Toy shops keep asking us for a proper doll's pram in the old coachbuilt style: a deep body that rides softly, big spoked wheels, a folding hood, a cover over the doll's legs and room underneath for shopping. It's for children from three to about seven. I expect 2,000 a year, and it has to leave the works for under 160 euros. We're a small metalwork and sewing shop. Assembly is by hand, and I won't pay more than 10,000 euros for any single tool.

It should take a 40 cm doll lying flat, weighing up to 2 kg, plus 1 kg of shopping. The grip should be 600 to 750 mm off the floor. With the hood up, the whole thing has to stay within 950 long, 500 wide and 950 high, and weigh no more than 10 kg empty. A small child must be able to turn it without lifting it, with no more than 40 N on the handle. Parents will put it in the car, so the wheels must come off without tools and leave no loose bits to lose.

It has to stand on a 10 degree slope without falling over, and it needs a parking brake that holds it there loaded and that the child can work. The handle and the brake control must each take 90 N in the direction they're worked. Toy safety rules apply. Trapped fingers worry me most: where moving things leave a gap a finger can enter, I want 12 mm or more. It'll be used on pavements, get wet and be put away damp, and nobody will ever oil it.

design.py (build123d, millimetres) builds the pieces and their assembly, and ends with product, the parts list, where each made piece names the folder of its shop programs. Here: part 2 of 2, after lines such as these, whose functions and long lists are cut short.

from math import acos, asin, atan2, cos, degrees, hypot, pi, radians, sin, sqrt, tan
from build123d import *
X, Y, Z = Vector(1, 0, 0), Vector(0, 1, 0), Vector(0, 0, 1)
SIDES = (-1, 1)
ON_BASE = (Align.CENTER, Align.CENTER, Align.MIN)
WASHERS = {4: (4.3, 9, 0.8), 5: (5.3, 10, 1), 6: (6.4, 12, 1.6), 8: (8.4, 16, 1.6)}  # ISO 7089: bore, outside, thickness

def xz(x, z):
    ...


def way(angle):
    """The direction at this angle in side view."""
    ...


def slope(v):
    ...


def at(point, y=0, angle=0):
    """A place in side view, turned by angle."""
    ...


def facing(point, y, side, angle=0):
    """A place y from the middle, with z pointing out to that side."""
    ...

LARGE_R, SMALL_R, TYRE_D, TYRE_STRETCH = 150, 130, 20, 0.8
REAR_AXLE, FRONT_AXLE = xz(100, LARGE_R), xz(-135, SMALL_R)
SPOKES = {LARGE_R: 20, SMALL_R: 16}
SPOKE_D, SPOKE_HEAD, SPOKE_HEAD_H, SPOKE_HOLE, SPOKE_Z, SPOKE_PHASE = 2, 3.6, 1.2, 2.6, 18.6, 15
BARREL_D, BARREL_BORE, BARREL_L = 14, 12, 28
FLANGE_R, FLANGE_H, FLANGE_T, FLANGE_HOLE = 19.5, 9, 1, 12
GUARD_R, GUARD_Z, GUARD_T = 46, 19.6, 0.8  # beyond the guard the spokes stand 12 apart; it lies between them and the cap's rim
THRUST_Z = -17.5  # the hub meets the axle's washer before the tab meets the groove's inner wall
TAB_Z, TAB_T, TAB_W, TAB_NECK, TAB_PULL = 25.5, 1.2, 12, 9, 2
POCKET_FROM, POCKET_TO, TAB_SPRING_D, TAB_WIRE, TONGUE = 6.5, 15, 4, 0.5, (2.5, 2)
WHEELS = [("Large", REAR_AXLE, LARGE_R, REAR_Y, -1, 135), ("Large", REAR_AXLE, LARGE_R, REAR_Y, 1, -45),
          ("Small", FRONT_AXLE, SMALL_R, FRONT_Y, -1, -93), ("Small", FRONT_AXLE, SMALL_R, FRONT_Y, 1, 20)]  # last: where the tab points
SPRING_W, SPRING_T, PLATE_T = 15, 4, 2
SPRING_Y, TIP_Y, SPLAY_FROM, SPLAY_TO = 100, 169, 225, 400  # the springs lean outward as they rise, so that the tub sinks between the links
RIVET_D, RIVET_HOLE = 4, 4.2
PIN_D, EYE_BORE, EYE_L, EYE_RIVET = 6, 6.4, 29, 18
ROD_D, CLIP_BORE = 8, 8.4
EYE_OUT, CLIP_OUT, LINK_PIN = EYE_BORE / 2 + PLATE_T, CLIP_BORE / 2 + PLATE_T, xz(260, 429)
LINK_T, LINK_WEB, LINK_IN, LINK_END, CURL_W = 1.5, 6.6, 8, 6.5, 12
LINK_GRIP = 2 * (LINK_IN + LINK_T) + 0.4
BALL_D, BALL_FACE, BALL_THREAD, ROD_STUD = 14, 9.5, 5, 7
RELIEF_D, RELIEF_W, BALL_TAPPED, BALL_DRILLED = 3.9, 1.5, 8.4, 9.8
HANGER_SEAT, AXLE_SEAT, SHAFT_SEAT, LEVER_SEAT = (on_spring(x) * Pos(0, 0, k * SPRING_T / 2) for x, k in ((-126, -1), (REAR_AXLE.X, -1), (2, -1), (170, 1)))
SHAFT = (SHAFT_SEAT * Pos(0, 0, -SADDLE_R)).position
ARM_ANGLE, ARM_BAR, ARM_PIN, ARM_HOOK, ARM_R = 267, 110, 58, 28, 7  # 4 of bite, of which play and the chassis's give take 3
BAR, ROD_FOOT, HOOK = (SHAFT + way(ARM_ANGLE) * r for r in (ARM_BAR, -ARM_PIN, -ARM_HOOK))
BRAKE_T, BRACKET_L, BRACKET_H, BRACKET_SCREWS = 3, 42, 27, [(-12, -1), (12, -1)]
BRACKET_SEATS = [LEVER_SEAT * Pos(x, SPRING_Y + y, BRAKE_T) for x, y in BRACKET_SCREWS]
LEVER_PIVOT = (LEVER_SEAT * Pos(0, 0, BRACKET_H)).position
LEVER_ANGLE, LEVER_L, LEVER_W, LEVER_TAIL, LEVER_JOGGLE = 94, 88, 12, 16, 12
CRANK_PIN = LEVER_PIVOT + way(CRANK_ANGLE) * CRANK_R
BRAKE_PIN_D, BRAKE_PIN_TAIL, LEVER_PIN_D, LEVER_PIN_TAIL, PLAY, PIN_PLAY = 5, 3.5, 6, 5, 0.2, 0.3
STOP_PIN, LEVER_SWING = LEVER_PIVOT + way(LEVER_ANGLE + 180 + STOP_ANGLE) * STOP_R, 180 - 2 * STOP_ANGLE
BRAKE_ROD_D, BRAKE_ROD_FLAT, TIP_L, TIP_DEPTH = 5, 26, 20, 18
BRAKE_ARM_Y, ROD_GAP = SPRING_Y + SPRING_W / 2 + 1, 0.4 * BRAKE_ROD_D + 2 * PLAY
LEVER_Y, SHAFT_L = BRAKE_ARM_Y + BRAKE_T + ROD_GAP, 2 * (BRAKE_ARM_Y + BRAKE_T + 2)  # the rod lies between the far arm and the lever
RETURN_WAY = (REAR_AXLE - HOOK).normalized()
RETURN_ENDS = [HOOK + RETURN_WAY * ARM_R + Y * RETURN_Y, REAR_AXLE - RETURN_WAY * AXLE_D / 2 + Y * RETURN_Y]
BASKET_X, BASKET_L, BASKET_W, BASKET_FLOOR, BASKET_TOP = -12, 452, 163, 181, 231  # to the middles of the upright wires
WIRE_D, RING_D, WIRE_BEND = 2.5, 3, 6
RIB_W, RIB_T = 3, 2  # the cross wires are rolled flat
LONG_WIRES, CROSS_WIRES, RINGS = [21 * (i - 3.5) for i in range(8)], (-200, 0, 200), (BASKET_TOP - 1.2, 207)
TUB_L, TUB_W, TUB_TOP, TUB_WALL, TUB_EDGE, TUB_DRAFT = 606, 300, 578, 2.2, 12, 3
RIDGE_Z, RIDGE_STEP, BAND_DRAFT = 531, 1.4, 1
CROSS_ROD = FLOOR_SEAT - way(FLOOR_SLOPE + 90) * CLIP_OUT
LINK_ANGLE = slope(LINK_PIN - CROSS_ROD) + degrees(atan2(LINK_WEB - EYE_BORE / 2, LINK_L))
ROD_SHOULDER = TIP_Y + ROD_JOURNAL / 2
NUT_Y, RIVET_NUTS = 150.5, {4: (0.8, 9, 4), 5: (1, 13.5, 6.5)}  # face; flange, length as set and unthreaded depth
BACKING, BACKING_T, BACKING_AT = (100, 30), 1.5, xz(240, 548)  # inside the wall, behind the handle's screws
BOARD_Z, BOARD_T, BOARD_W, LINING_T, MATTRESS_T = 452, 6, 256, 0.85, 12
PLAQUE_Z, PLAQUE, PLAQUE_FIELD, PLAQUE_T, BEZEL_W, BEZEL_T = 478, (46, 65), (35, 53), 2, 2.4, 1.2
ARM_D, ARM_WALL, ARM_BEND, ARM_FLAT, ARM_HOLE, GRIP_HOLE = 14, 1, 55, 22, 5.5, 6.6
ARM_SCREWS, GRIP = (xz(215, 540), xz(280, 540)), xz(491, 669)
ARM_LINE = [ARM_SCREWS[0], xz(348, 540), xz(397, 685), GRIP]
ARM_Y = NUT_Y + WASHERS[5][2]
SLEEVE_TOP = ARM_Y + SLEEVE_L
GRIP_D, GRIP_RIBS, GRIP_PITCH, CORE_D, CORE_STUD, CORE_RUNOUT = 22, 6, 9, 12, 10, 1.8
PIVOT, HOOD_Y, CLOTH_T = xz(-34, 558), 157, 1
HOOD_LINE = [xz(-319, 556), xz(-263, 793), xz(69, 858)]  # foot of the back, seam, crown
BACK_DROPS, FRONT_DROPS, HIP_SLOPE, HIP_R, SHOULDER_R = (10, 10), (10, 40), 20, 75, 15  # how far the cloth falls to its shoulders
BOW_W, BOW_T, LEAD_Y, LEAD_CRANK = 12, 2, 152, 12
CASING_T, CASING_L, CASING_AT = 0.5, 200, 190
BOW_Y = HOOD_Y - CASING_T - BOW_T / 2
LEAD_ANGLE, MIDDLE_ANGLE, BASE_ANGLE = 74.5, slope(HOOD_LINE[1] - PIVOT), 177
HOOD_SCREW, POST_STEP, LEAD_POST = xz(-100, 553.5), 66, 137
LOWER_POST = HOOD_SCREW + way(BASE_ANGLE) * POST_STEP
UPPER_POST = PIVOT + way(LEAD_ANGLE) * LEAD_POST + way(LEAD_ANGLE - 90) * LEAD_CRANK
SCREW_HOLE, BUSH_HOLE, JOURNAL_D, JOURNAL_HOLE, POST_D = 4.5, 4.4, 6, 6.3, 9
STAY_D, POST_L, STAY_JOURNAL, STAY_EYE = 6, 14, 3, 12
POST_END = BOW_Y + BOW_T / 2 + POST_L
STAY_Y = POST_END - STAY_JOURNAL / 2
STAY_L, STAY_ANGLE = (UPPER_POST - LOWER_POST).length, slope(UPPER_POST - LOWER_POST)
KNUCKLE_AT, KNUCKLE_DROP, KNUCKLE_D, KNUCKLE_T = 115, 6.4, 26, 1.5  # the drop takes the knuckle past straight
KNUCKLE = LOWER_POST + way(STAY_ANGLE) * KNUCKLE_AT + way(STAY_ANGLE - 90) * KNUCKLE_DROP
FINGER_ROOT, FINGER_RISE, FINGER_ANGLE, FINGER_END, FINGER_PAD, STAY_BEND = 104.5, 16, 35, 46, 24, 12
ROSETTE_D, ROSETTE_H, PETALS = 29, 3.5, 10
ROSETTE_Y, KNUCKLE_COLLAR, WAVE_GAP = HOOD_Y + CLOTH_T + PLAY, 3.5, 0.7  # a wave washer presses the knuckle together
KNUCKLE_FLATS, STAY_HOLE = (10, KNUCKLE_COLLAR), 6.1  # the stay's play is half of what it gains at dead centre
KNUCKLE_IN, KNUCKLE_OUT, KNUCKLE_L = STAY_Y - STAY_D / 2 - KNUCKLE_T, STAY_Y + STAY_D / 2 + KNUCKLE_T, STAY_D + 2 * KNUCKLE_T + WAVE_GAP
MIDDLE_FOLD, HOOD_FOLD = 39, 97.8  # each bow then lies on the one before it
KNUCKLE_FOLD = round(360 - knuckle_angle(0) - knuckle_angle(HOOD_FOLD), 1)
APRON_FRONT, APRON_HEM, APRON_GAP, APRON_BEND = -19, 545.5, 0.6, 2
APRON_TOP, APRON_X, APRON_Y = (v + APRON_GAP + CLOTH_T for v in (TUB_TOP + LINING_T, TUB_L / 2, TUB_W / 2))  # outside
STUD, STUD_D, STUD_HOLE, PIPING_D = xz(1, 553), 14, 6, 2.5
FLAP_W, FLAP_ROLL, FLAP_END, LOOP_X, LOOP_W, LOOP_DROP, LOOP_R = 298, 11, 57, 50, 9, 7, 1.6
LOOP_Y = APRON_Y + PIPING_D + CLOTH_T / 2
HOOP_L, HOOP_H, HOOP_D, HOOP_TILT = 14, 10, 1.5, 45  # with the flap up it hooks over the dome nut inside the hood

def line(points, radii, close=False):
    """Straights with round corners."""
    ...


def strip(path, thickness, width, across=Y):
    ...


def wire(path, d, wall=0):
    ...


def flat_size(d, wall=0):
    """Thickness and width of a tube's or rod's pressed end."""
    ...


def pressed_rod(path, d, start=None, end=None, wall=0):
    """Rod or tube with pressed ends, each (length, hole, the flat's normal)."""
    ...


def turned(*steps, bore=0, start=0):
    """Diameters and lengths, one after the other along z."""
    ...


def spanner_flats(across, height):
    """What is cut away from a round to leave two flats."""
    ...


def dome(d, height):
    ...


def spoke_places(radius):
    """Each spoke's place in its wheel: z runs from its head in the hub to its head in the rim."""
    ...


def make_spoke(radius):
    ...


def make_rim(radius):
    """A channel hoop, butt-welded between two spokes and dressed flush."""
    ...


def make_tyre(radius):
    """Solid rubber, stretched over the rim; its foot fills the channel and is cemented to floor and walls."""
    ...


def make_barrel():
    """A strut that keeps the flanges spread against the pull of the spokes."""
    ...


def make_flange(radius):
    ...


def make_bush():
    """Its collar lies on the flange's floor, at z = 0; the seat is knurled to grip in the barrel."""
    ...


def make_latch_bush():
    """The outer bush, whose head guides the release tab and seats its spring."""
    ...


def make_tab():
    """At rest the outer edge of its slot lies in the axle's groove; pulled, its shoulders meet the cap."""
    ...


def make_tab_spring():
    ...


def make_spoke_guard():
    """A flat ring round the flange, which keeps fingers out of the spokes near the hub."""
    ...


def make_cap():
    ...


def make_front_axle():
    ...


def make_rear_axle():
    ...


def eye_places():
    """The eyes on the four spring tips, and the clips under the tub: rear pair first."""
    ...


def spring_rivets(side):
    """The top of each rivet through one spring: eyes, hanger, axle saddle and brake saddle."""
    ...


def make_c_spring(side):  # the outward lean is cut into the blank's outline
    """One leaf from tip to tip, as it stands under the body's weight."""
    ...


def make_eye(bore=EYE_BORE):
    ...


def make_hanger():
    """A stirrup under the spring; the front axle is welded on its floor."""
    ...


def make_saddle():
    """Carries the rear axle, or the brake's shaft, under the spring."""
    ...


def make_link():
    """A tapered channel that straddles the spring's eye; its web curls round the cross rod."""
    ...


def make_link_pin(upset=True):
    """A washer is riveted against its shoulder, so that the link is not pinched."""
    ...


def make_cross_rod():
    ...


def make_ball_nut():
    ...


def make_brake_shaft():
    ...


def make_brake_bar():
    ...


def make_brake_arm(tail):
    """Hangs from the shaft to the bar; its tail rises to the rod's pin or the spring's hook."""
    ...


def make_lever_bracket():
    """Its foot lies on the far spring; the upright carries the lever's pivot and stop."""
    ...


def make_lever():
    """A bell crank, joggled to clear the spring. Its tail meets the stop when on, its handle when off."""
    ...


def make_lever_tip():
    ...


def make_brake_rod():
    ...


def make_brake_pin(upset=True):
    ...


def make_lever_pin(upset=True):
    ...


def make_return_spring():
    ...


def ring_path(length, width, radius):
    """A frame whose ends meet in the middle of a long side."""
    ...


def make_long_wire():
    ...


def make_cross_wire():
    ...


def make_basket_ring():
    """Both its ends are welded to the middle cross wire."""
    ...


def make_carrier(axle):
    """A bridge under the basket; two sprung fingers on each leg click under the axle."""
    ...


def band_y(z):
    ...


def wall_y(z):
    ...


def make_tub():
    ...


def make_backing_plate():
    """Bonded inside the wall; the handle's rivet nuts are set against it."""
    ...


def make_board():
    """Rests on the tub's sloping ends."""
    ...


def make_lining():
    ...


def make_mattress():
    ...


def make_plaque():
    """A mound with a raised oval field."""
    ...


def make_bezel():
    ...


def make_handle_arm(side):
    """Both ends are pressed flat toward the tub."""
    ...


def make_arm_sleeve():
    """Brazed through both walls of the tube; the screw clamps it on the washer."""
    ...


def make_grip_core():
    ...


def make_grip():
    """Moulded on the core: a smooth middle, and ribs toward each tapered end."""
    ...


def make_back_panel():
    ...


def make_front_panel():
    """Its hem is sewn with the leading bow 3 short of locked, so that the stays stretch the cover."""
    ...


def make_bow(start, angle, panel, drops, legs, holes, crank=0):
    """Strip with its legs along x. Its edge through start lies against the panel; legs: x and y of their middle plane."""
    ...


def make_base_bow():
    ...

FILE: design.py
def make_middle_bow():
    return make_bow(PIVOT + way(MIDDLE_ANGLE - 90) * BOW_W / 2, MIDDLE_ANGLE, HOOD_LINE[1:], FRONT_DROPS, [(-BOW_W, BOW_Y)], [(0, JOURNAL_HOLE)])


def make_leading_bow():
    """Cranked and joggled at its feet, so that it folds flat on the middle bow."""
    foot = LEAD_Y + BOW_T / 2
    return make_bow(PIVOT + way(LEAD_ANGLE - 90) * (LEAD_CRANK - BOW_W / 2), LEAD_ANGLE, HOOD_LINE[1:], FRONT_DROPS,
                    [(-BOW_W, foot), (60, foot), (75, BOW_Y)], [(0, JOURNAL_HOLE), (LEAD_POST, SCREW_HOLE)], LEAD_CRANK)


def make_casing():
    """A sleeve round the middle bow's leg, sewn into the seam between the panels."""
    r, x = (BOW_T + CASING_T) / 2, BOW_W / 2
    with BuildLine() as path:
        Line((-0.3, -r), (-x, -r))
        CenterArc((-x, 0), r, 270, -180)
        Line((-x, r), (x, r))
        CenterArc((x, 0), r, 90, -180)
        Line((x, -r), (0.3, -r))
    return strip(path.wire(), CASING_T, CASING_L, Z)


BUSHES = {  # diameters and lengths from the inside outward
    "Bow spacer": [(8, BOW_Y - BOW_T / 2 - NUT_Y)],
    "Hem bush": [(JOURNAL_D, CLOTH_T + CASING_T)],
    "Pivot bush": [(JOURNAL_D, ROSETTE_Y - NUT_Y - WASHERS[4][2])],
    "Stay post": [(JOURNAL_D, CLOTH_T + CASING_T), (POST_D, POST_L - CLOTH_T - CASING_T - STAY_JOURNAL), (JOURNAL_D, STAY_JOURNAL)],
    "Knuckle bush": [(12, KNUCKLE_COLLAR), (JOURNAL_D, KNUCKLE_L)]}


def make_hood_bush(name):
    if name == "Knuckle bush":  # tapped M4
        return turned(*BUSHES[name], bore=4) - spanner_flats(*KNUCKLE_FLATS)
    return turned(*BUSHES[name], bore=BUSH_HOLE)


def lower_stay_path():
    return Wire([Edge.make_line(xz(-flat_size(STAY_D)[1] / 2, 0), xz(hypot(KNUCKLE_AT, KNUCKLE_DROP) - JOURNAL_D / 2 - 0.5, 0))])


def make_lower_stay():
    return pressed_rod(lower_stay_path(), STAY_D, (STAY_EYE, STAY_HOLE, Y))


def upper_stay_path():
    """From the eye, over the knuckle, to the finger lever; the lever's root butts on the lower stay."""
    crest = FINGER_ROOT - FINGER_RISE / tan(radians(FINGER_ANGLE))
    return line([xz(STAY_L + flat_size(STAY_D)[1] / 2, 0), xz(FINGER_ROOT, 0), xz(crest, FINGER_RISE), xz(FINGER_END, FINGER_RISE)], STAY_BEND)


def make_upper_stay():
    return pressed_rod(upper_stay_path(), STAY_D, (STAY_EYE, STAY_HOLE, Y), (FINGER_PAD, 0, Z))


def make_knuckle_plate():
    return turned((KNUCKLE_D, KNUCKLE_T), bore=STAY_HOLE)


def make_rosette():
    """A ring of beaded petals round a pierced field and a boss."""
    petal = 3.4
    with BuildPart() as p:
        Cone(12.5, 12, 1.5, align=ON_BASE)
        Cone(7, 5.5, ROSETTE_H, align=ON_BASE)
        with PolarLocations(ROSETTE_D / 2 - petal, PETALS):
            add(dome(2 * petal, 3))
        with PolarLocations(8.4, PETALS, 180 / PETALS):
            Cone(0.8, 1, 1.5, align=ON_BASE, mode=Mode.SUBTRACT)
        Cone(SCREW_HOLE / 2, SCREW_HOLE / 2 + 0.15, ROSETTE_H, align=ON_BASE, mode=Mode.SUBTRACT)
    return p.part


# ---------------------------------------------------------------- apron
def make_apron():
    """A top with three skirts; those at the sides turn the corners and are sewn on the one at the foot."""
    top, x, y = (v - CLOTH_T / 2 for v in (APRON_TOP, APRON_X, APRON_Y))
    bend = APRON_BEND + CLOTH_T / 2
    with BuildPart() as p:
        add(strip(line([(0, -y, APRON_HEM), (0, -y, top), (0, y, top), (0, y, APRON_HEM)], bend), CLOTH_T, 2 * (x - bend), X))
        split(bisect_by=Plane.YZ.offset(APRON_FRONT))
        add(strip(line([xz(0, top), xz(x, top), xz(x, APRON_HEM)], bend), CLOTH_T, 2 * (y - bend)))
        high, foot = top - 2 * bend - APRON_HEM, x + CLOTH_T + 0.05
        for s in SIDES:
            add(Pos(0, 0, APRON_HEM + high / 2) * strip(line([(x - bend, s * y), (foot, s * y), (foot, s * (y - 10))], bend), CLOTH_T, high, Z))
        with Locations(facing(STUD, 0, 1)):
            Hole(STUD_HOLE / 2)
    return p.part


def make_piping():
    x, y = APRON_X + PIPING_D / 2, APRON_Y + PIPING_D / 2
    return wire(line([(2, -y), (x, -y), (x, y), (2, y)], 4), PIPING_D)


def make_flap():
    """Sewn on the apron's front edge and turned back, lining side up."""
    low, nose = CLOTH_T / 2, APRON_FRONT + 2
    centre = xz(nose + FLAP_ROLL, low + FLAP_ROLL)
    with BuildLine() as path:
        Line(centre + xz(10, -FLAP_ROLL), centre - Z * FLAP_ROLL)
        ThreePointArc(centre - Z * FLAP_ROLL, centre - X * FLAP_ROLL, centre + way(65) * FLAP_ROLL)
        crest = centre + way(65) * FLAP_ROLL
        FilletPolyline(crest, crest + way(-25) * (crest.Z - low) / sin(radians(25)), xz(FLAP_END, low), radius=4)
    return strip(path.wire(), CLOTH_T, FLAP_W)


def make_loop():
    """Elastic from the flap's corner, over the piping, through the ring and back, where it is sewn shut."""
    top, back, out, low = 1.5 * CLOTH_T, LOOP_Y + CLOTH_T + 0.05, LOOP_Y + 2 * LOOP_R, -LOOP_DROP
    with BuildLine(Plane.YZ) as path:
        FilletPolyline((LOOP_Y - 20, top), (LOOP_Y, top), (LOOP_Y, low), radius=LOOP_R)
        CenterArc((LOOP_Y + LOOP_R, low), LOOP_R, 180, 180)
        FilletPolyline((out, low), (out, low + 1.7), (back, low + 4.2), (back, low + 7), radius=LOOP_R)
    return strip(path.wire(), CLOTH_T, LOOP_W, X)


def hoop_path():
    return ring_path(HOOP_L, HOOP_H, 2.5)


def make_hoop():
    return wire(hoop_path(), HOOP_D)


# ---------------------------------------------------------------- bought parts
def make_screw(d, length):
    """ISO 7045 pan head, cross recess."""
    head, height = {4: (8, 3.1), 5: (9.5, 3.7)}[d]
    with BuildPart() as p:
        add(turned((d, length), (head, height), start=-length))
        fillet(p.edges().sort_by(Axis.Z)[-1], 0.55 * height)
        with Locations((0, 0, height)):
            Box(d, d / 5, height, mode=Mode.SUBTRACT)
            Box(d / 5, d, height, mode=Mode.SUBTRACT)
    return p.part


def make_nut(d, flats, height, top, depth):
    """DIN 1587 dome nut."""
    with BuildPart() as p:
        with BuildSketch():
            RegularPolygon(flats / 2, 6, major_radius=False)
        extrude(amount=height)
        Cylinder(0.47 * flats, top, align=ON_BASE)
        fillet(p.edges().sort_by(Axis.Z)[-1], 0.45 * flats)
        Cylinder(d / 2, depth, align=ON_BASE, mode=Mode.SUBTRACT)
    return p.part


def make_rivet(grip):
    with BuildPart() as p:
        add(turned((RIVET_D, grip), start=-grip))
        with Locations(Pos(), Pos(0, 0, -grip) * Rot(180, 0, 0)):
            add(dome(7, 2.4))
    return p.part


def make_rivet_nut(d):
    """The flange's face is at z = 0; only the tail is threaded."""
    flange, length, _ = RIVET_NUTS[d]
    return turned((d + 2, length - flange), (d + 5, flange), bore=d, start=-length)


def make_stud_socket():
    """Set in the tub's wall; z = 0 under the apron."""
    return turned((STUD_HOLE, 3.4), (10, APRON_Y - CLOTH_T - band_y(STUD.Z + 5)), bore=4, start=-3.4 - APRON_Y + CLOTH_T + band_y(STUD.Z + 5))


def make_stud_cap():
    with BuildPart() as p:
        add(turned((4.6, 1.2), (3.8, 4.5), (STUD_HOLE, CLOTH_T), start=-5.7))
        with Locations((0, 0, CLOTH_T)):
            add(dome(STUD_D, 3))
    return p.part


if __name__ == "__main__":
    radii = (LARGE_R, SMALL_R)
    rim, tyre, spoke, flange = ({r: make(r) for r in radii} for make in (make_rim, make_tyre, make_spoke, make_flange))

    barrel, bush, latch_bush, tab, tab_spring, cap = make_barrel(), make_bush(), make_latch_bush(), make_tab(), make_tab_spring(), make_cap()
    eye, hanger, saddle, link, link_pin, cross_rod, ball_nut = make_eye(), make_hanger(), make_saddle(), make_link(), make_link_pin(), make_cross_rod(), make_ball_nut()
    rod_clip, brake_pin, long_wire, cross_wire, basket_ring = make_eye(CLIP_BORE), make_brake_pin(), make_long_wire(), make_cross_wire(), make_basket_ring()
    plaque, bezel, lower_stay, upper_stay, knuckle_plate, rosette = make_plaque(), make_bezel(), make_lower_stay(), make_upper_stay(), make_knuckle_plate(), make_rosette()
    casing, loop, hoop, rivet, socket, stud_cap = make_casing(), make_loop(), make_hoop(), make_rivet(SPRING_T + PLATE_T), make_stud_socket(), make_stud_cap()
    spoke_guard = make_spoke_guard()
    arm_sleeve, backing_plate, hood_bush = make_arm_sleeve(), make_backing_plate(), {name: make_hood_bush(name) for name in BUSHES}
    screw = {size: make_screw(*size) for size in ((4, 12), (4, 16), (4, 20), (4, 30), (5, 16), (5, 30))}
    nut_m4, nut_m5, lever_pin = make_rivet_nut(4), make_rivet_nut(5), make_lever_pin()
    clip_rivet, wave_washer = make_rivet(PLATE_T + TUB_WALL + WASHERS[4][2]), turned((12, 0.5), bore=6.4)
    dome_m4, dome_m6 = make_nut(4, 7, 3.2, 8, 4.8), make_nut(6, 10, 4.8, 12, 7.2)
    washer = {d: turned((outside, t), bore=hole) for d, (hole, outside, t) in WASHERS.items()}

    laced = [facing(axle, y, s, SPOKE_PHASE) for _, axle, _, y, s, _ in WHEELS]
    latched = [facing(axle, y, s, angle) for _, axle, _, y, s, angle in WHEELS]
    flip, large, small = Rot(180, 0, 0), laced[:2], laced[2:]
    flanges = {r: [Pos(0, 0, BARREL_L / 2), Rot(0, 0, 360 / SPOKES[r]) * flip * Pos(0, 0, BARREL_L / 2)] for r in radii}
    tip_eyes, tub_clips = eye_places()
    corners = [(k, s) for k in (1, -1) for s in SIDES]  # rear pair first
    pins, rods = ({k: xz(k * p.X, p.Z) for k in (1, -1)} for p in (LINK_PIN, CROSS_ROD))
    plaques = [Pos(0, s * wall_y(PLAQUE_Z), PLAQUE_Z) * Rot(-s * (90 + TUB_DRAFT), 0, 0) for s in SIDES]
    backing_y = band_y(BACKING_AT.Z) - TUB_WALL - BACKING_T / 2
    basket, lever, link_y = Pos(BASKET_X, 0, 0), at(LEVER_PIVOT, LEVER_Y, LEVER_ANGLE), TIP_Y + LINK_IN + LINK_T

    assembly = Compound(children=[
        *[w * rim[LARGE_R] for w in large],  # Large rim
        *[w * rim[SMALL_R] for w in small],  # Small rim
        *[w * tyre[LARGE_R] for w in large],  # Large tyre
        *[w * tyre[SMALL_R] for w in small],  # Small tyre
        *[w * place * spoke[LARGE_R] for w in large for place in spoke_places(LARGE_R)[0]],  # Large spoke
        *[w * place * spoke[SMALL_R] for w in small for place in spoke_places(SMALL_R)[0]],  # Small spoke
        *[w * place * flange[LARGE_R] for w in large for place in flanges[LARGE_R]],  # Large flange
        *[w * place * flange[SMALL_R] for w in small for place in flanges[SMALL_R]],  # Small flange
        *[w * barrel for w in laced],  # Hub barrel
        *[w * flip * Pos(0, 0, BARREL_L / 2 + FLANGE_T) * bush for w in laced],  # Hub bush
        *[w * latch_bush for w in latched],  # Latch bush
        *[w * Pos(0, 0, TAB_Z) * tab for w in latched],  # Release tab
        *[w * Pos(POCKET_FROM, 0, TAB_Z) * Rot(0, 90, 0) * tab_spring for w in latched],  # Tab spring
        *[w * cap for w in latched],  # Hub cap
        *[w * turn * Pos(0, 0, GUARD_Z) * spoke_guard for w in laced for turn in (Pos(), flip)],  # Spoke guard
        make_c_spring(-1),  # Near C-spring
        make_c_spring(1),  # Far C-spring
        *[place * eye for place in tip_eyes],  # Spring eye
        *[HANGER_SEAT * Pos(0, s * SPRING_Y, 0) * hanger for s in SIDES],  # Axle hanger
        *[seat * Pos(0, s * SPRING_Y, 0) * saddle for seat in (AXLE_SEAT, SHAFT_SEAT) for s in SIDES],  # Saddle
        facing(FRONT_AXLE, 0, 1) * make_front_axle(),  # Front axle
        facing(REAR_AXLE, 0, 1) * make_rear_axle(),  # Rear axle
        *[w * Pos(0, 0, THRUST_Z) * flip * washer[8] for w in laced],  # Axle washer
        *[place * rivet for s in SIDES for place in spring_rivets(s)],  # Rivet
        facing(SHAFT, 0, 1) * make_brake_shaft(),  # Brake shaft
        facing(BAR, 0, 1) * make_brake_bar(),  # Brake bar
        facing(SHAFT, BRAKE_ARM_Y, -1, ARM_ANGLE) * make_brake_arm(ARM_HOOK),  # Near brake arm
        facing(SHAFT, BRAKE_ARM_Y, 1, ARM_ANGLE) * make_brake_arm(ARM_PIN),  # Far brake arm
        LEVER_SEAT * Pos(0, SPRING_Y, 0) * make_lever_bracket(),  # Lever bracket
        *[place * washer[4] for place in BRACKET_SEATS],  # Bracket washer
        *[place * Pos(0, 0, WASHERS[4][2]) * screw[4, 12] for place in BRACKET_SEATS],  # Bracket screw
        *[place * flip * Pos(0, 0, BRAKE_T + SPRING_T) * dome_m4 for place in BRACKET_SEATS],  # Bracket nut
        lever * make_lever(),  # Brake lever
        lever * Plane((LEVER_L - TIP_DEPTH, LEVER_JOGGLE + BRAKE_T / 2, 0), x_dir=Z, z_dir=X).location * make_lever_tip(),  # Lever tip
        at(ROD_FOOT, LEVER_Y - ROD_GAP / 2, slope(CRANK_PIN - ROD_FOOT)) * make_brake_rod(),  # Brake rod
        *[facing(p, LEVER_Y + BRAKE_T + PLAY, 1) * lever_pin for p in (LEVER_PIVOT, STOP_PIN)],  # Lever pin
        *[place * brake_pin for place in (facing(CRANK_PIN, LEVER_Y - ROD_GAP, 1) * flip, facing(ROD_FOOT, LEVER_Y, 1))],  # Brake pin
        Plane(RETURN_ENDS[0], z_dir=RETURN_WAY).location * make_return_spring(),  # Return spring
        *[basket * Pos(0, y, BASKET_FLOOR) * long_wire for y in LONG_WIRES],  # Long wire
        *[basket * Pos(x, 0, BASKET_FLOOR - (WIRE_D + RIB_T) / 2) * Rot(0, 0, 90) * cross_wire for x in CROSS_WIRES],  # Cross wire
        *[basket * Pos(0, 0, z) * basket_ring for z in RINGS],  # Basket ring
        Pos(FRONT_AXLE) * make_carrier(FRONT_AXLE),  # Front carrier
        Pos(REAR_AXLE) * make_carrier(REAR_AXLE),  # Rear carrier
        *[Rot(0, 0, 90 - 90 * k) * at(LINK_PIN, k * s * TIP_Y, LINK_ANGLE) * link for k, s in corners],  # Link
        *[facing(pins[k], link_y, s) * link_pin for k, s in corners],  # Link pin
        *[facing(pins[k], link_y - LINK_GRIP, s) * flip * washer[4] for k, s in corners],  # Link washer
        make_tub(),  # Tub
        *[facing(rods[k], 0, 1) * cross_rod for k in (1, -1)],  # Cross rod
        *[place * rod_clip for place in tub_clips],  # Rod clip
        *[place * Pos(EYE_RIVET, 0, CLIP_OUT + TUB_WALL) * washer[4] for place in tub_clips],  # Rivet washer
        *[place * Pos(EYE_RIVET, 0, CLIP_OUT + TUB_WALL + WASHERS[4][2]) * clip_rivet for place in tub_clips],  # Clip rivet
        *[facing(rods[k], ROD_SHOULDER, s) * ball_nut for k, s in corners],  # Ball nut
        *[facing(p, NUT_Y, s) * nut_m4 for s in SIDES for p in (PIVOT, HOOD_SCREW, LOWER_POST)],  # Hood rivet nut
        *[facing(p, NUT_Y, s) * nut_m5 for s in SIDES for p in ARM_SCREWS],  # Handle rivet nut
        *[at(BACKING_AT, s * backing_y) * Rot(-s * BAND_DRAFT, 0, 0) * backing_plate for s in SIDES],  # Backing plate
        *[place * plaque for place in plaques],  # Plaque
        *[place * Pos(0, 0, PLAQUE_T) * bezel for place in plaques],  # Plaque bezel
        Pos(0, 0, BOARD_Z) * make_board(),  # Floor board
        Pos(0, 0, BOARD_Z + BOARD_T) * make_lining(),  # Lining
        Pos(0, 0, BOARD_Z + BOARD_T + LINING_T) * make_mattress(),  # Mattress
        at(ARM_LINE[0], -ARM_Y - ARM_D / 2) * make_handle_arm(-1),  # Near handle arm
        at(ARM_LINE[0], ARM_Y + ARM_D / 2) * make_handle_arm(1),  # Far handle arm
        *[facing(p, NUT_Y, s) * washer[5] for s in SIDES for p in ARM_SCREWS],  # Arm washer
        *[facing(ARM_SCREWS[1], SLEEVE_TOP, s) * arm_sleeve for s in SIDES],  # Arm sleeve
        *[facing(ARM_SCREWS[0], ARM_Y + 2 * ARM_WALL, s) * screw[5, 16] for s in SIDES],  # Short handle screw
        *[facing(ARM_SCREWS[1], SLEEVE_TOP, s) * screw[5, 30] for s in SIDES],  # Long handle screw
        facing(GRIP, 0, 1) * make_grip_core(),  # Grip core
        facing(GRIP, 0, 1) * make_grip(),  # Grip
        *[facing(GRIP, ARM_Y + 2 * ARM_WALL, s) * washer[6] for s in SIDES],  # Grip washer
        *[facing(GRIP, ARM_Y + 2 * ARM_WALL + WASHERS[6][2], s) * dome_m6 for s in SIDES],  # Grip nut
        at(HOOD_SCREW, 0, BASE_ANGLE) * make_base_bow(),  # Base bow
        at(PIVOT, 0, MIDDLE_ANGLE) * make_middle_bow(),  # Middle bow
        at(PIVOT, 0, LEAD_ANGLE) * make_leading_bow(),  # Leading bow
        *[at(PIVOT, s * BOW_Y, MIDDLE_ANGLE) * Pos(CASING_AT, 0) * Rot(0, 90, 0) * Rot(0, 0, 90 - 90 * s) * casing for s in SIDES],  # Bow casing
        make_back_panel(),  # Hood back panel
        make_front_panel(),  # Hood front panel
        *[facing(p, NUT_Y, s) * hood_bush["Bow spacer"] for s in SIDES for p in (HOOD_SCREW, LOWER_POST)],  # Bow spacer
        *[facing(HOOD_SCREW, BOW_Y + BOW_T / 2, s) * hood_bush["Hem bush"] for s in SIDES],  # Hem bush
        *[facing(PIVOT, NUT_Y, s) * washer[4] for s in SIDES],  # Pivot washer
        *[facing(PIVOT, NUT_Y + WASHERS[4][2], s) * hood_bush["Pivot bush"] for s in SIDES],  # Pivot bush
        *[facing(p, POST_END - POST_L, s) * hood_bush["Stay post"] for p in (LOWER_POST, UPPER_POST) for s in SIDES],  # Stay post
        *[facing(KNUCKLE, KNUCKLE_OUT - KNUCKLE_L - KNUCKLE_COLLAR, s) * hood_bush["Knuckle bush"] for s in SIDES],  # Knuckle bush
        *[at(LOWER_POST, s * STAY_Y, slope(KNUCKLE - LOWER_POST)) * lower_stay for s in SIDES],  # Lower stay
        *[at(LOWER_POST, s * STAY_Y, STAY_ANGLE) * upper_stay for s in SIDES],  # Upper stay
        *[facing(KNUCKLE, y, s) * knuckle_plate for y in (KNUCKLE_IN, KNUCKLE_OUT - KNUCKLE_T) for s in SIDES],  # Knuckle plate
        *[facing(KNUCKLE, KNUCKLE_IN, s) * flip * wave_washer for s in SIDES],  # Wave washer
        *[facing(p, y, s) * rosette for p, y in ((PIVOT, ROSETTE_Y), (KNUCKLE, KNUCKLE_OUT)) for s in SIDES],  # Rosette
        *[facing(HOOD_SCREW, HOOD_Y + CLOTH_T, s) * screw[4, 16] for s in SIDES],  # Hood screw
        *[facing(PIVOT, ROSETTE_Y + ROSETTE_H, s) * screw[4, 20] for s in SIDES],  # Pivot screw
        *[facing(KNUCKLE, KNUCKLE_OUT + ROSETTE_H, s) * screw[4, 12] for s in SIDES],  # Knuckle screw
        *[facing(LOWER_POST, POST_END, s) * screw[4, 30] for s in SIDES],  # Lower post screw
        *[facing(UPPER_POST, POST_END, s) * screw[4, 20] for s in SIDES],  # Upper post screw
        *[facing(UPPER_POST, BOW_Y - BOW_T / 2, s) * flip * dome_m4 for s in SIDES],  # Hood dome nut
        make_apron(),  # Apron
        Pos(0, 0, APRON_TOP - 3) * make_piping(),  # Piping
        Pos(0, 0, APRON_TOP) * make_flap(),  # Storm flap
        *[Pos(LOOP_X, 0, APRON_TOP) * Rot(0, 0, 90 - 90 * s) * loop for s in SIDES],  # Flap loop
        *[facing(xz(LOOP_X, APRON_TOP - LOOP_DROP), LOOP_Y + LOOP_R, s, 90 + 90 * s) * Rot(-HOOP_TILT, 0, 0) * Pos(0, -HOOP_H / 2, 0) * hoop for s in SIDES],  # Flap ring
        *[facing(STUD, APRON_Y - CLOTH_T, s) * socket for s in SIDES],  # Stud socket
        *[facing(STUD, APRON_Y - CLOTH_T, s) * stud_cap for s in SIDES],  # Stud cap
    ])

    def n(name, *numbers):
        return [f"{name}-{i}" for i in numbers or (1,)]

    def upto(name, last, first=1):
        return n(name, *range(first, last + 1))

    def put(copies, start=Z, travel=60, **more):
        return {"put": copies, "from": start, "travel": travel, **more}

    def group(name, steps, start=Z, travel=200, **more):
        return [{"group": name, "steps": steps}, put(["@" + name], start, travel, **more)]

    def both_sides(name, count=1, first=1, inward=1, travel=40):
        """Steps for a piece whose copies lie near, far, near, far and so on."""
        return [put(n(name, *range(first + j, first + 2 * count, 2)), Y * s * inward, travel) for j, s in enumerate(SIDES)]

    def up(place):
        return place.z_axis.direction

    def hinge(name, on, point, y=0, **more):
        return {"name": name, "type": "hinge", "on": on, "moves": name, "at": point + Y * y, "axis": -Y, **more}

    def pin(a, b, point, y):
        return {"between": [a, b], "at": point + Y * y, "axis": Y}

    STEEL, STRONG, SHEET, HEADING, STAINLESS = "mild steel S235", "structural steel S355", "steel DC01", "cold-heading steel C10C", "stainless steel 304"
    PINK, CLOTH, WHITE = "#eaa3c4 paint", "#e39cc3 fabric", "white plastic"
    made = [
        (STEEL, "chrome", "Large rim", "Small rim", "Hub barrel", "Near handle arm", "Far handle arm", "Arm sleeve"),
        (STEEL, PINK, "Axle hanger", "Saddle"),
        (STEEL, "zinc steel", "Brake shaft", "Brake bar", "Near brake arm", "Far brake arm", "Brake rod", "Base bow", "Middle bow", "Leading bow", "Bow spacer", "Backing plate"),
        (STRONG, "chrome", "Cross rod", "Lower stay", "Upper stay"),
        (STRONG, PINK, "Front axle", "Rear axle"),
        (STRONG, "zinc steel", "Lever bracket", "Brake lever"),
        ("aluminium 6061-T6", "aluminium", "Grip core"),
        (SHEET, "chrome", "Large flange", "Small flange", "Hub cap", "Spring eye", "Rod clip", "Link", "Knuckle plate"),
        (HEADING, "chrome", "Link pin", "Brake pin", "Lever pin"),
        (STAINLESS, "stainless steel", "Large spoke", "Small spoke", "Long wire", "Cross wire", "Basket ring", "Plaque bezel", "Flap ring", "Tab spring", "Return spring"),
        ("stainless spring steel 301", "stainless steel", "Front carrier", "Rear carrier", "Release tab"),
        ("spring steel", PINK, "Near C-spring", "Far C-spring"),
        ("brass C360", "chrome", "Ball nut", "Hem bush", "Pivot bush", "Stay post", "Knuckle bush"),
        ("brass C360", "brass", "Hub bush"),
        ("zinc", "chrome", "Rosette"),
        ("rubber EPDM", "#f4f4f2 rubber", "Large tyre", "Small tyre"),
        ("acetal (POM)", WHITE, "Latch bush"),
        ("ASA", WHITE, "Tub", "Plaque", "Spoke guard"),
        ("PVC", WHITE, "Lining", "Grip"),
        ("TPE", WHITE, "Lever tip"),
        ("plywood", "plywood", "Floor board"),
        ("foam", "#f4f4f2 foam", "Mattress"),
        ("fabric", CLOTH, "Hood back panel", "Hood front panel", "Bow casing", "Apron"),
        ("fabric", "#f4f4f2 fabric", "Storm flap", "Flap loop")]
    pieces = {name: {"folder": name.lower().replace(" ", "_").replace("-", "_"), "material": material, "finish": finish} for material, finish, *names in made for name in names}
    for name in ("Large spoke", "Small spoke", "Link pin", "Brake pin", "Lever pin"):
        pieces[name]["set"] = True
    for name, d, pitch, ends in (("Cross rod", 5, 0.8, [(k * (ROD_SHOULDER + RELIEF_W), k * (ROD_SHOULDER + ROD_STUD)) for k in SIDES]), ("Grip core", 6, 1, [(k * (ARM_Y + CORE_RUNOUT), k * (ARM_Y + CORE_STUD)) for k in SIDES]),
                                 ("Ball nut", 5, 0.8, [(0, BALL_TAPPED)]), ("Knuckle bush", 4, 0.7, [(0, KNUCKLE_COLLAR + KNUCKLE_L)])):
        pieces[name]["threads"] = [{"male": len(ends) == 2, "d": d, "pitch": pitch, "from": Z * a, "to": Z * b} for a, b in ends]

    pieces |= {name: {"bought": size} for name, size in {
        "Rivet": "RIVET 4x6", "Clip rivet": "RIVET 4x5", "Wave washer": "DIN137 M6", "Arm washer": "ISO7089 M5", "Grip washer": "ISO7089 M6",
        "Rivet washer": "ISO7089 M4", "Pivot washer": "ISO7089 M4", "Link washer": "ISO7089 M4", "Bracket washer": "ISO7089 M4",
        "Grip nut": "DIN1587 M6", "Hood dome nut": "DIN1587 M4", "Bracket nut": "DIN1587 M4",
        # The screws come with a nylon locking patch; the studs for the grip nuts and ball nuts take thread lock.
        "Short handle screw": "ISO7045 M5x16", "Long handle screw": "ISO7045 M5x30", "Bracket screw": "ISO7045 M4x12", "Knuckle screw": "ISO7045 M4x12",
        "Hood screw": "ISO7045 M4x16", "Pivot screw": "ISO7045 M4x20", "Upper post screw": "ISO7045 M4x20", "Lower post screw": "ISO7045 M4x30"}.items()}
    pieces |= {name: {"bought": f"rivet nut M{d}, flat head, ribbed", "material": "steel", "finish": "zinc steel", "threads": [{"male": False, "d": d, "pitch": pitch, "from": Z * -RIVET_NUTS[d][2], "to": Z * -RIVET_NUTS[d][1]}]}
               for name, d, pitch in (("Hood rivet nut", 4, 0.7), ("Handle rivet nut", 5, 0.8))}
    pieces |= {"Axle washer": {"bought": "ISO7089 M8", "finish": PINK},
               "Stud socket": {"bought": "press stud socket 10", "material": "brass", "finish": "nickel"}, "Stud cap": {"bought": "press stud cap 14", "material": "brass", "finish": "nickel"},
               "Piping": {"bought": "piping cord 2.5", "material": "fabric", "finish": CLOTH}}

    bodies, joins, joints, stops, loops, springs, tyres = {"chassis": []}, [], [], [], [], [], []
    wheel_steps, pulled = {-1: [], 1: []}, {-1: {}, 1: {}}
    for i, (size, axle, radius, y, s, angle) in enumerate(WHEELS):
        wheel, j, out, pull = f"wheel {i + 1}", i % 2, Y * s, way(angle)
        guards = n("Spoke guard", 2 * i + 1, 2 * i + 2)  # outer, inner
        spokes, cups = upto(f"{size} spoke", SPOKES[radius] * (j + 1), SPOKES[radius] * j + 1), n(f"{size} flange", 2 * j + 1, 2 * j + 2)
        hoop_, tread, tube, inner, outer, catch, coil, cover = [f"{size} {v}-{j + 1}" for v in ("rim", "tyre")] + [f"{v}-{i + 1}" for v in ("Hub barrel", "Hub bush", "Latch bush", "Release tab", "Tab spring", "Hub cap")]
        bodies |= {wheel: [*spokes, *cups, *guards, hoop_, tread, tube, inner, outer, coil, cover], f"tab {i + 1}": [catch]}
        joins += [[wire_, hoop_, "stake"] for wire_ in spokes]
        joins += [[b, c, "press"] for b, cup in ((outer, cups[0]), (inner, cups[1])) for c in (cup, tube)]  # the outer bush is shut in by the cap, the inner one knurled
        joins += [[cover, cups[0], "crimp"]]  # cap and flange are dimpled together at three places, which are not drawn
        joins += [[tread, hoop_, "glue"]]
        joins += [[guard, cup, "crimp"] for guard, cup in zip(guards, cups)]  # the cap shuts in the outer one; dimples in the flange's lip, not drawn, hold the inner one
        seat = axle + out * (y + TAB_Z)
        joints += [hinge(wheel, "chassis", axle, s * y, **({"after": {"brake": -LEVER_SWING}} if size == "Large" else {})),  # with its tab pulled it also slides off the axle
                   {"name": f"tab {i + 1}", "type": "slide", "on": wheel, "moves": f"tab {i + 1}", "at": seat, "axis": pull, "range": [0, TAB_PULL]}]
        stops += [{"joint": f"tab {i + 1}", "at": 0, "between": [catch, "Rear axle-1" if size == "Large" else "Front axle-1"]}, {"joint": f"tab {i + 1}", "at": TAB_PULL, "between": [catch, cover]}]
        springs += [{"copy": coil, "from": [f"tab {i + 1}", seat + pull * POCKET_FROM], "to": [wheel, seat + pull * POCKET_TO]}]
        tyres += [[wheel, tread]]
        pulled[s][catch] = pull * TAB_PULL
        lacing = [put([wire_], -up(laced[i] * place), radius) for wire_, place in zip(spokes, spoke_places(radius)[0])]
        wheel_steps[s][:0] = group(wheel, [
            {"group": f"hub {i + 1}", "steps": [{"put": [tube]}, put(cups[1:], -out), put([inner], -out)]},  # pressed on the bench, with the barrel's open end on the anvil
            {"put": [f"@hub {i + 1}", hoop_]},  # in a jig that holds the rim true, and the hub on a mandrel
            # Each side's spokes are headed with the rim drawn 2 toward their flange; let go, it centres itself and all are taut
            *lacing[1::2], put(cups[:1], out), *lacing[::2],
            put(guards[:1], out), put(guards[1:], -out),
            put([outer], out), put([catch], pull), put([coil], out), put([cover], out), put([tread], out)], out, 80)

    basket_wires = upto("Cross wire", 3) + upto("Basket ring", 2) + ["Front carrier-1", "Rear carrier-1"]
    brake_arms = ["Near brake arm-1", "Far brake arm-1"]
    bodies |= {
        "brake": ["Brake lever-1", "Lever tip-1", "Brake pin-1"], "brake rod": ["Brake rod-1"], "brake bar": ["Brake shaft-1", "Brake bar-1", *brake_arms, "Brake pin-2"],
        **{f"link {i}": [f"Link-{i}", f"Link pin-{i}", f"Link washer-{i}"] for i in (1, 2, 3, 4)},
        "tub": [*upto("Hood rivet nut", 6), *n("Rosette", 1, 2),
                *[c for name in ("Tub", "Floor board", "Lining", "Mattress", "Near handle arm", "Far handle arm", "Grip core", "Grip", "Base bow", "Hood back panel", "Apron", "Piping", "Storm flap") for c in n(name)],
                *[c for name in ("Cross rod", "Backing plate", "Plaque", "Plaque bezel", "Arm sleeve", "Short handle screw", "Long handle screw", "Grip washer", "Grip nut", "Pivot washer", "Pivot bush", "Stay post", "Lower post screw",
                                 "Hood screw", "Hem bush", "Pivot screw", "Flap loop", "Flap ring", "Stud socket", "Stud cap") for c in upto(name, 2)],
                *[c for name in ("Rod clip", "Clip rivet", "Rivet washer", "Ball nut", "Handle rivet nut", "Arm washer", "Bow spacer") for c in upto(name, 4)]],
        "middle bow": ["Middle bow-1", "Hood front panel-1", *n("Bow casing", 1, 2)],
        "hood": ["Leading bow-1", *n("Stay post", 3, 4), *[c for name in ("Upper post screw", "Hood dome nut") for c in upto(name, 2)]],
        "stays": [*n("Lower stay", 1, 2), *n("Knuckle plate", 1, 2)],
        "knuckles": [*n("Upper stay", 1, 2), *n("Knuckle plate", 3, 4), *n("Knuckle bush", 1, 2), *n("Rosette", 3, 4), *n("Knuckle screw", 1, 2), *n("Wave washer", 1, 2)]}
    joins += [["Front axle-1", c, "weld"] for c in upto("Axle hanger", 2) + n("Axle washer", 3, 4)] + [["Rear axle-1", c, "weld"] for c in upto("Saddle", 2) + n("Axle washer", 1, 2)]
    joins += [[rod, arm, "weld"] for rod in ("Brake shaft-1", "Brake bar-1") for arm in brake_arms] + [["Lever tip-1", "Brake lever-1", "press"]]
    joins += [[c, "Lever bracket-1", "stake"] for c in upto("Lever pin", 2)] + [["Brake pin-1", "Brake lever-1", "stake"], ["Brake pin-2", "Far brake arm-1", "stake"]]
    joins += [[a, b, "weld"] for a in upto("Long wire", 8) for b in basket_wires] + [[a, b, "weld"] for a in basket_wires[:3] for b in basket_wires[3:5]]  # resistance welds
    joins += [["Front carrier-1", "Front axle-1", "snap"], ["Rear carrier-1", "Rear axle-1", "snap"]]
    joins += [j for i in (1, 2, 3, 4) for j in ([f"Link pin-{i}", f"Link washer-{i}", "stake"], [f"Rod clip-{i}", f"Cross rod-{(i + 1) // 2}", "weld"])]
    joins += [[c, "Tub-1", "crimp"] for c in upto("Hood rivet nut", 6) + upto("Handle rivet nut", 4) + upto("Stud socket", 2)]
    joins += [["Floor board-1", "Tub-1", "rests"], ["Lining-1", "Tub-1", "glue"], ["Mattress-1", "Lining-1", "rests"], ["Grip-1", "Grip core-1", "overmould"]]
    joins += [[f"Handle rivet nut-{i}", f"Backing plate-{(i + 1) // 2}", "crimp"] for i in (1, 2, 3, 4)] + [[c, "Base bow-1", "weld"] for c in upto("Bow spacer", 4)]
    joins += [["Arm sleeve-1", "Near handle arm-1", "solder"], ["Arm sleeve-2", "Far handle arm-1", "solder"]]  # brazed
    joins += [[casing_, c, how] for casing_ in upto("Bow casing", 2) for c, how in (("Hood front panel-1", "sew"), ("Hood back panel-1", "sew"), ("Middle bow-1", "glue"))]
    joins += [["Hood front panel-1", "Hood back panel-1", "sew"]]
    joins += [[c, "Apron-1", "sew"] for c in ("Piping-1", "Storm flap-1")]
    joins += [[f"{a}-{i}", f"{b}-{k or i}", how] for i in (1, 2) for a, b, k, how in (
        ("Backing plate", "Tub", 1, "glue"), ("Plaque", "Tub", 1, "glue"), ("Plaque bezel", "Plaque", 0, "glue"), ("Lower stay", "Knuckle plate", 0, "weld"), ("Upper stay", "Knuckle plate", i + 2, "weld"),
        ("Flap loop", "Storm flap", 1, "sew"), ("Flap ring", "Flap loop", 0, "linked"), ("Stud cap", "Apron", 1, "crimp"), ("Stud cap", "Stud socket", 0, "snap"))]

    joints += [
        hinge("brake", "chassis", LEVER_PIVOT, LEVER_Y + 1, range=[-LEVER_SWING, 0]), hinge("brake rod", "brake", CRANK_PIN, LEVER_Y - 1), hinge("brake bar", "chassis", SHAFT),
        *[hinge(f"link {i + 1}", "chassis", pins[k], s * TIP_Y, **({} if i else {"range": [-38, 5], "holds_by": "load"})) for i, (k, s) in enumerate(corners)],
        hinge("tub", "link 1", rods[1], -TIP_Y),
        hinge("middle bow", "tub", PIVOT, range=[0, MIDDLE_FOLD]), hinge("hood", "tub", PIVOT), hinge("stays", "tub", LOWER_POST),
        hinge("knuckles", "stays", KNUCKLE, range=[-KNUCKLE_FOLD, 0], after={"middle bow": MIDDLE_FOLD}, holds_by=["Wave washer-1", "Knuckle plate-1"])]
    loops += [pin("brake rod", "brake bar", ROD_FOOT, LEVER_Y - 1), pin("knuckles", "hood", UPPER_POST, -STAY_Y),
              *[pin(f"link {i + 1}", "tub", rods[k], s * TIP_Y) for i, (k, s) in enumerate(corners) if i]]
    stops += [{"joint": "brake", "at": end, "between": ["Brake lever-1", "Lever pin-2"]} for end in (0, -LEVER_SWING)]
    stops += [{"joint": "knuckles", "at": 0, "between": ["Upper stay-1", "Lower stay-1"]}, {"joint": "knuckles", "at": -KNUCKLE_FOLD, "between": ["Leading bow-1", "Bow casing-1"]},
              {"joint": "middle bow", "at": MIDDLE_FOLD, "between": ["Middle bow-1", "Base bow-1"]}]
    springs += [{"copy": "Return spring-1", "from": ["brake bar", RETURN_ENDS[0]], "to": ["chassis", RETURN_ENDS[1]]}]

    chassis_steps = [
        *group("front axle", [{"put": n("Front axle")}, put(upto("Axle hanger", 2), -Z), *both_sides("Axle washer", 1, 3, travel=60)], -Z),
        put(["Near C-spring-1", "Far C-spring-1"]),
        *group("rear axle", [{"put": n("Rear axle")}, put(upto("Saddle", 2), -Z), *both_sides("Axle washer", travel=60)], -Z),
        *[put(n("Spring eye", i + 1), up(place)) for i, place in enumerate(tip_eyes)],
        *group("brake bar", [{"put": ["Brake shaft-1", "Brake bar-1"]}, put(brake_arms[:1], -Y, 100), put(brake_arms[1:], Y, 100)], -Z),
        {"put": n("Saddle", 3, 4), "path": [up(SHAFT_SEAT) * -9, X * -70]},
        *[put(n("Rivet", i + 1), up(place), 20) for i, place in enumerate(spring_rivets(-1) + spring_rivets(1))],
        *[put(copies, up(LEVER_SEAT), 30) for copies in (n("Lever bracket"), upto("Bracket washer", 2), upto("Bracket screw", 2))], put(upto("Bracket nut", 2), -up(LEVER_SEAT), 20),
        put(n("Brake rod"), Y), put(n("Brake lever"), Y), put(upto("Lever pin", 2), Y), put(n("Brake pin", 1), -Y), put(n("Brake pin", 2), Y),
        put(n("Lever tip"), way(LEVER_ANGLE)), put(n("Return spring"), -Y)]
    basket_steps = [{"group": "basket", "steps": [{"put": basket_wires[:3] + basket_wires[5:]}, put(upto("Long wire", 8), Z, 90), put(n("Basket ring", 2)), put(n("Basket ring", 1))]},
                    {"put": ["@basket"], "path": [Z * 90, X * 600]}]
    tub_steps = [
        {"put": n("Tub")},
        *[step for k in (1, 2) for step in group(f"cross rod {k}", [{"put": n("Cross rod", k)}, *both_sides("Rod clip", 1, 2 * k - 1, travel=80)], -Z)],
        put(upto("Rivet washer", 4)), *[put(n("Clip rivet", i + 1), -up(place), 20) for i, place in enumerate(tub_clips)], *both_sides("Backing plate", inward=-1),
        *[put(upto(name, count * (j + 1), count * j + 1), Y * s) for name, count in (("Hood rivet nut", 3), ("Handle rivet nut", 2)) for j, s in enumerate(SIDES)],
        *both_sides("Stud socket"), *both_sides("Plaque"), *both_sides("Plaque bezel"),
        put(n("Floor board"), Z, 200), put(n("Lining"), Z, 200), put(n("Mattress"), Z, 200),
        *group("apron", [{"put": n("Apron")}, put(n("Piping")), put(n("Storm flap")), put(upto("Flap loop", 2)), {"put": upto("Flap ring", 2), "in_place": "opened"}]),
        *both_sides("Stud cap"),  # the caps are set in the apron before it is snapped on
        *group("hood", [  # the cover is sewn up on the bench, and hemmed round the bows in a frame
            {"put": n("Base bow")}, *[put(n("Bow spacer", 2 * j + 1, 2 * j + 2), Y * -s, 20) for j, s in enumerate(SIDES)],
            {"put": n("Hood back panel"), "in_place": "tied"}, {"put": n("Hood front panel"), "in_place": "tied"}, {"put": upto("Bow casing", 2), "in_place": "tied"},
            {"put": n("Middle bow"), "along": "Bow casing-1"}, {"put": n("Leading bow"), "along": "Hood front panel-1"}], Z, 100),
        put(upto("Pivot washer", 2), -Z, 15), *both_sides("Pivot bush"),
        *both_sides("Stay post", 2), *[step for name in ("Hem bush", "Hood screw", "Rosette", "Pivot screw") for step in both_sides(name)],
        *[step for j, s in enumerate(SIDES) for step in group(f"stay {j + 1}", [
            {"put": n("Knuckle plate", j + 1)}, put(n("Lower stay", j + 1), Y * s),
            *group(f"upper stay {j + 1}", [{"put": n("Knuckle plate", j + 3)}, put(n("Upper stay", j + 1), Y * -s)], Y * s, 40),
            put(n("Wave washer", j + 1), Y * -s), put(n("Knuckle bush", j + 1), Y * -s), put(n("Rosette", j + 3), Y * s), put(n("Knuckle screw", j + 1), Y * s)], Y * s, 40)],
        *both_sides("Lower post screw"), *both_sides("Upper post screw"), *both_sides("Hood dome nut", inward=-1),
        *both_sides("Link", 2), *both_sides("Ball nut", 2)]
    # The springs are spread wider than they stand, and are drawn in by hand to meet the links
    carriage = [*chassis_steps, *group("body", tub_steps, Z, 500), *both_sides("Link washer", 2, inward=-1, travel=6), *both_sides("Link pin", 2)]
    handle_steps = [
        *[put(n("Arm washer", 2 * j + 1, 2 * j + 2), Y * s) for j, s in enumerate(SIDES)],
        *group("near arm", [{"put": n("Near handle arm")}, put(n("Arm sleeve", 1), -Y, 20)], -Y, 60),
        *group("grip", [{"put": n("Grip core")}, put(n("Grip"), Y, 320)], Y, 40),
        *group("far arm", [{"put": n("Far handle arm")}, put(n("Arm sleeve", 2), Y, 20)], Y, 60),
        *[step for name in ("Short handle screw", "Long handle screw", "Grip washer", "Grip nut") for step in both_sides(name)]]

    product = {
        "name": "Coachbuilt doll's pram", "yearly": 2000, "pieces": pieces, "bodies": bodies, "joins": joins, "joints": joints, "stops": stops, "loops": loops, "springs": springs,
        "slings": [["Hood back panel-1", "tub", "middle bow"], ["Hood front panel-1", "middle bow", "hood"]],
        "bends": [["Hood back panel-1", c] for c in ("Leading bow-1", *upto("Upper post screw", 2))],
        "rolls": {"along": X, "wheels": tyres},
        "order": [*wheel_steps[1], *group("pram on two wheels", [*wheel_steps[-1], *group("carriage", carriage, Y, 90, aside=pulled[-1])], -Y, 90, aside=pulled[1]), *basket_steps, *handle_steps],
        "show": [{"move": {"brake": -LEVER_SWING}, "seconds": 0.8}, {"move": {"roll": -350}, "seconds": 1.6}, {"move": {"knuckles": -KNUCKLE_FOLD, "middle bow": MIDDLE_FOLD}, "seconds": 1.4},
                 {"move": {"roll": 0}, "seconds": 1.2}, {"move": {"knuckles": 0, "middle bow": 0}, "seconds": 1.2}, {"move": {"brake": 0}, "seconds": 0.6}],
        "carries": [{"on": ["Mattress-1"], "newtons": 20}, {"on": n("Long wire", 4, 5), "newtons": 10}],
        "spec": {"use": "toy", "size": [820, 420, 860],
                 "loads": [{"on": "Grip-1", "newtons": 90, "way": -Z}, {"joint": "brake", "newtons": 90}]}}
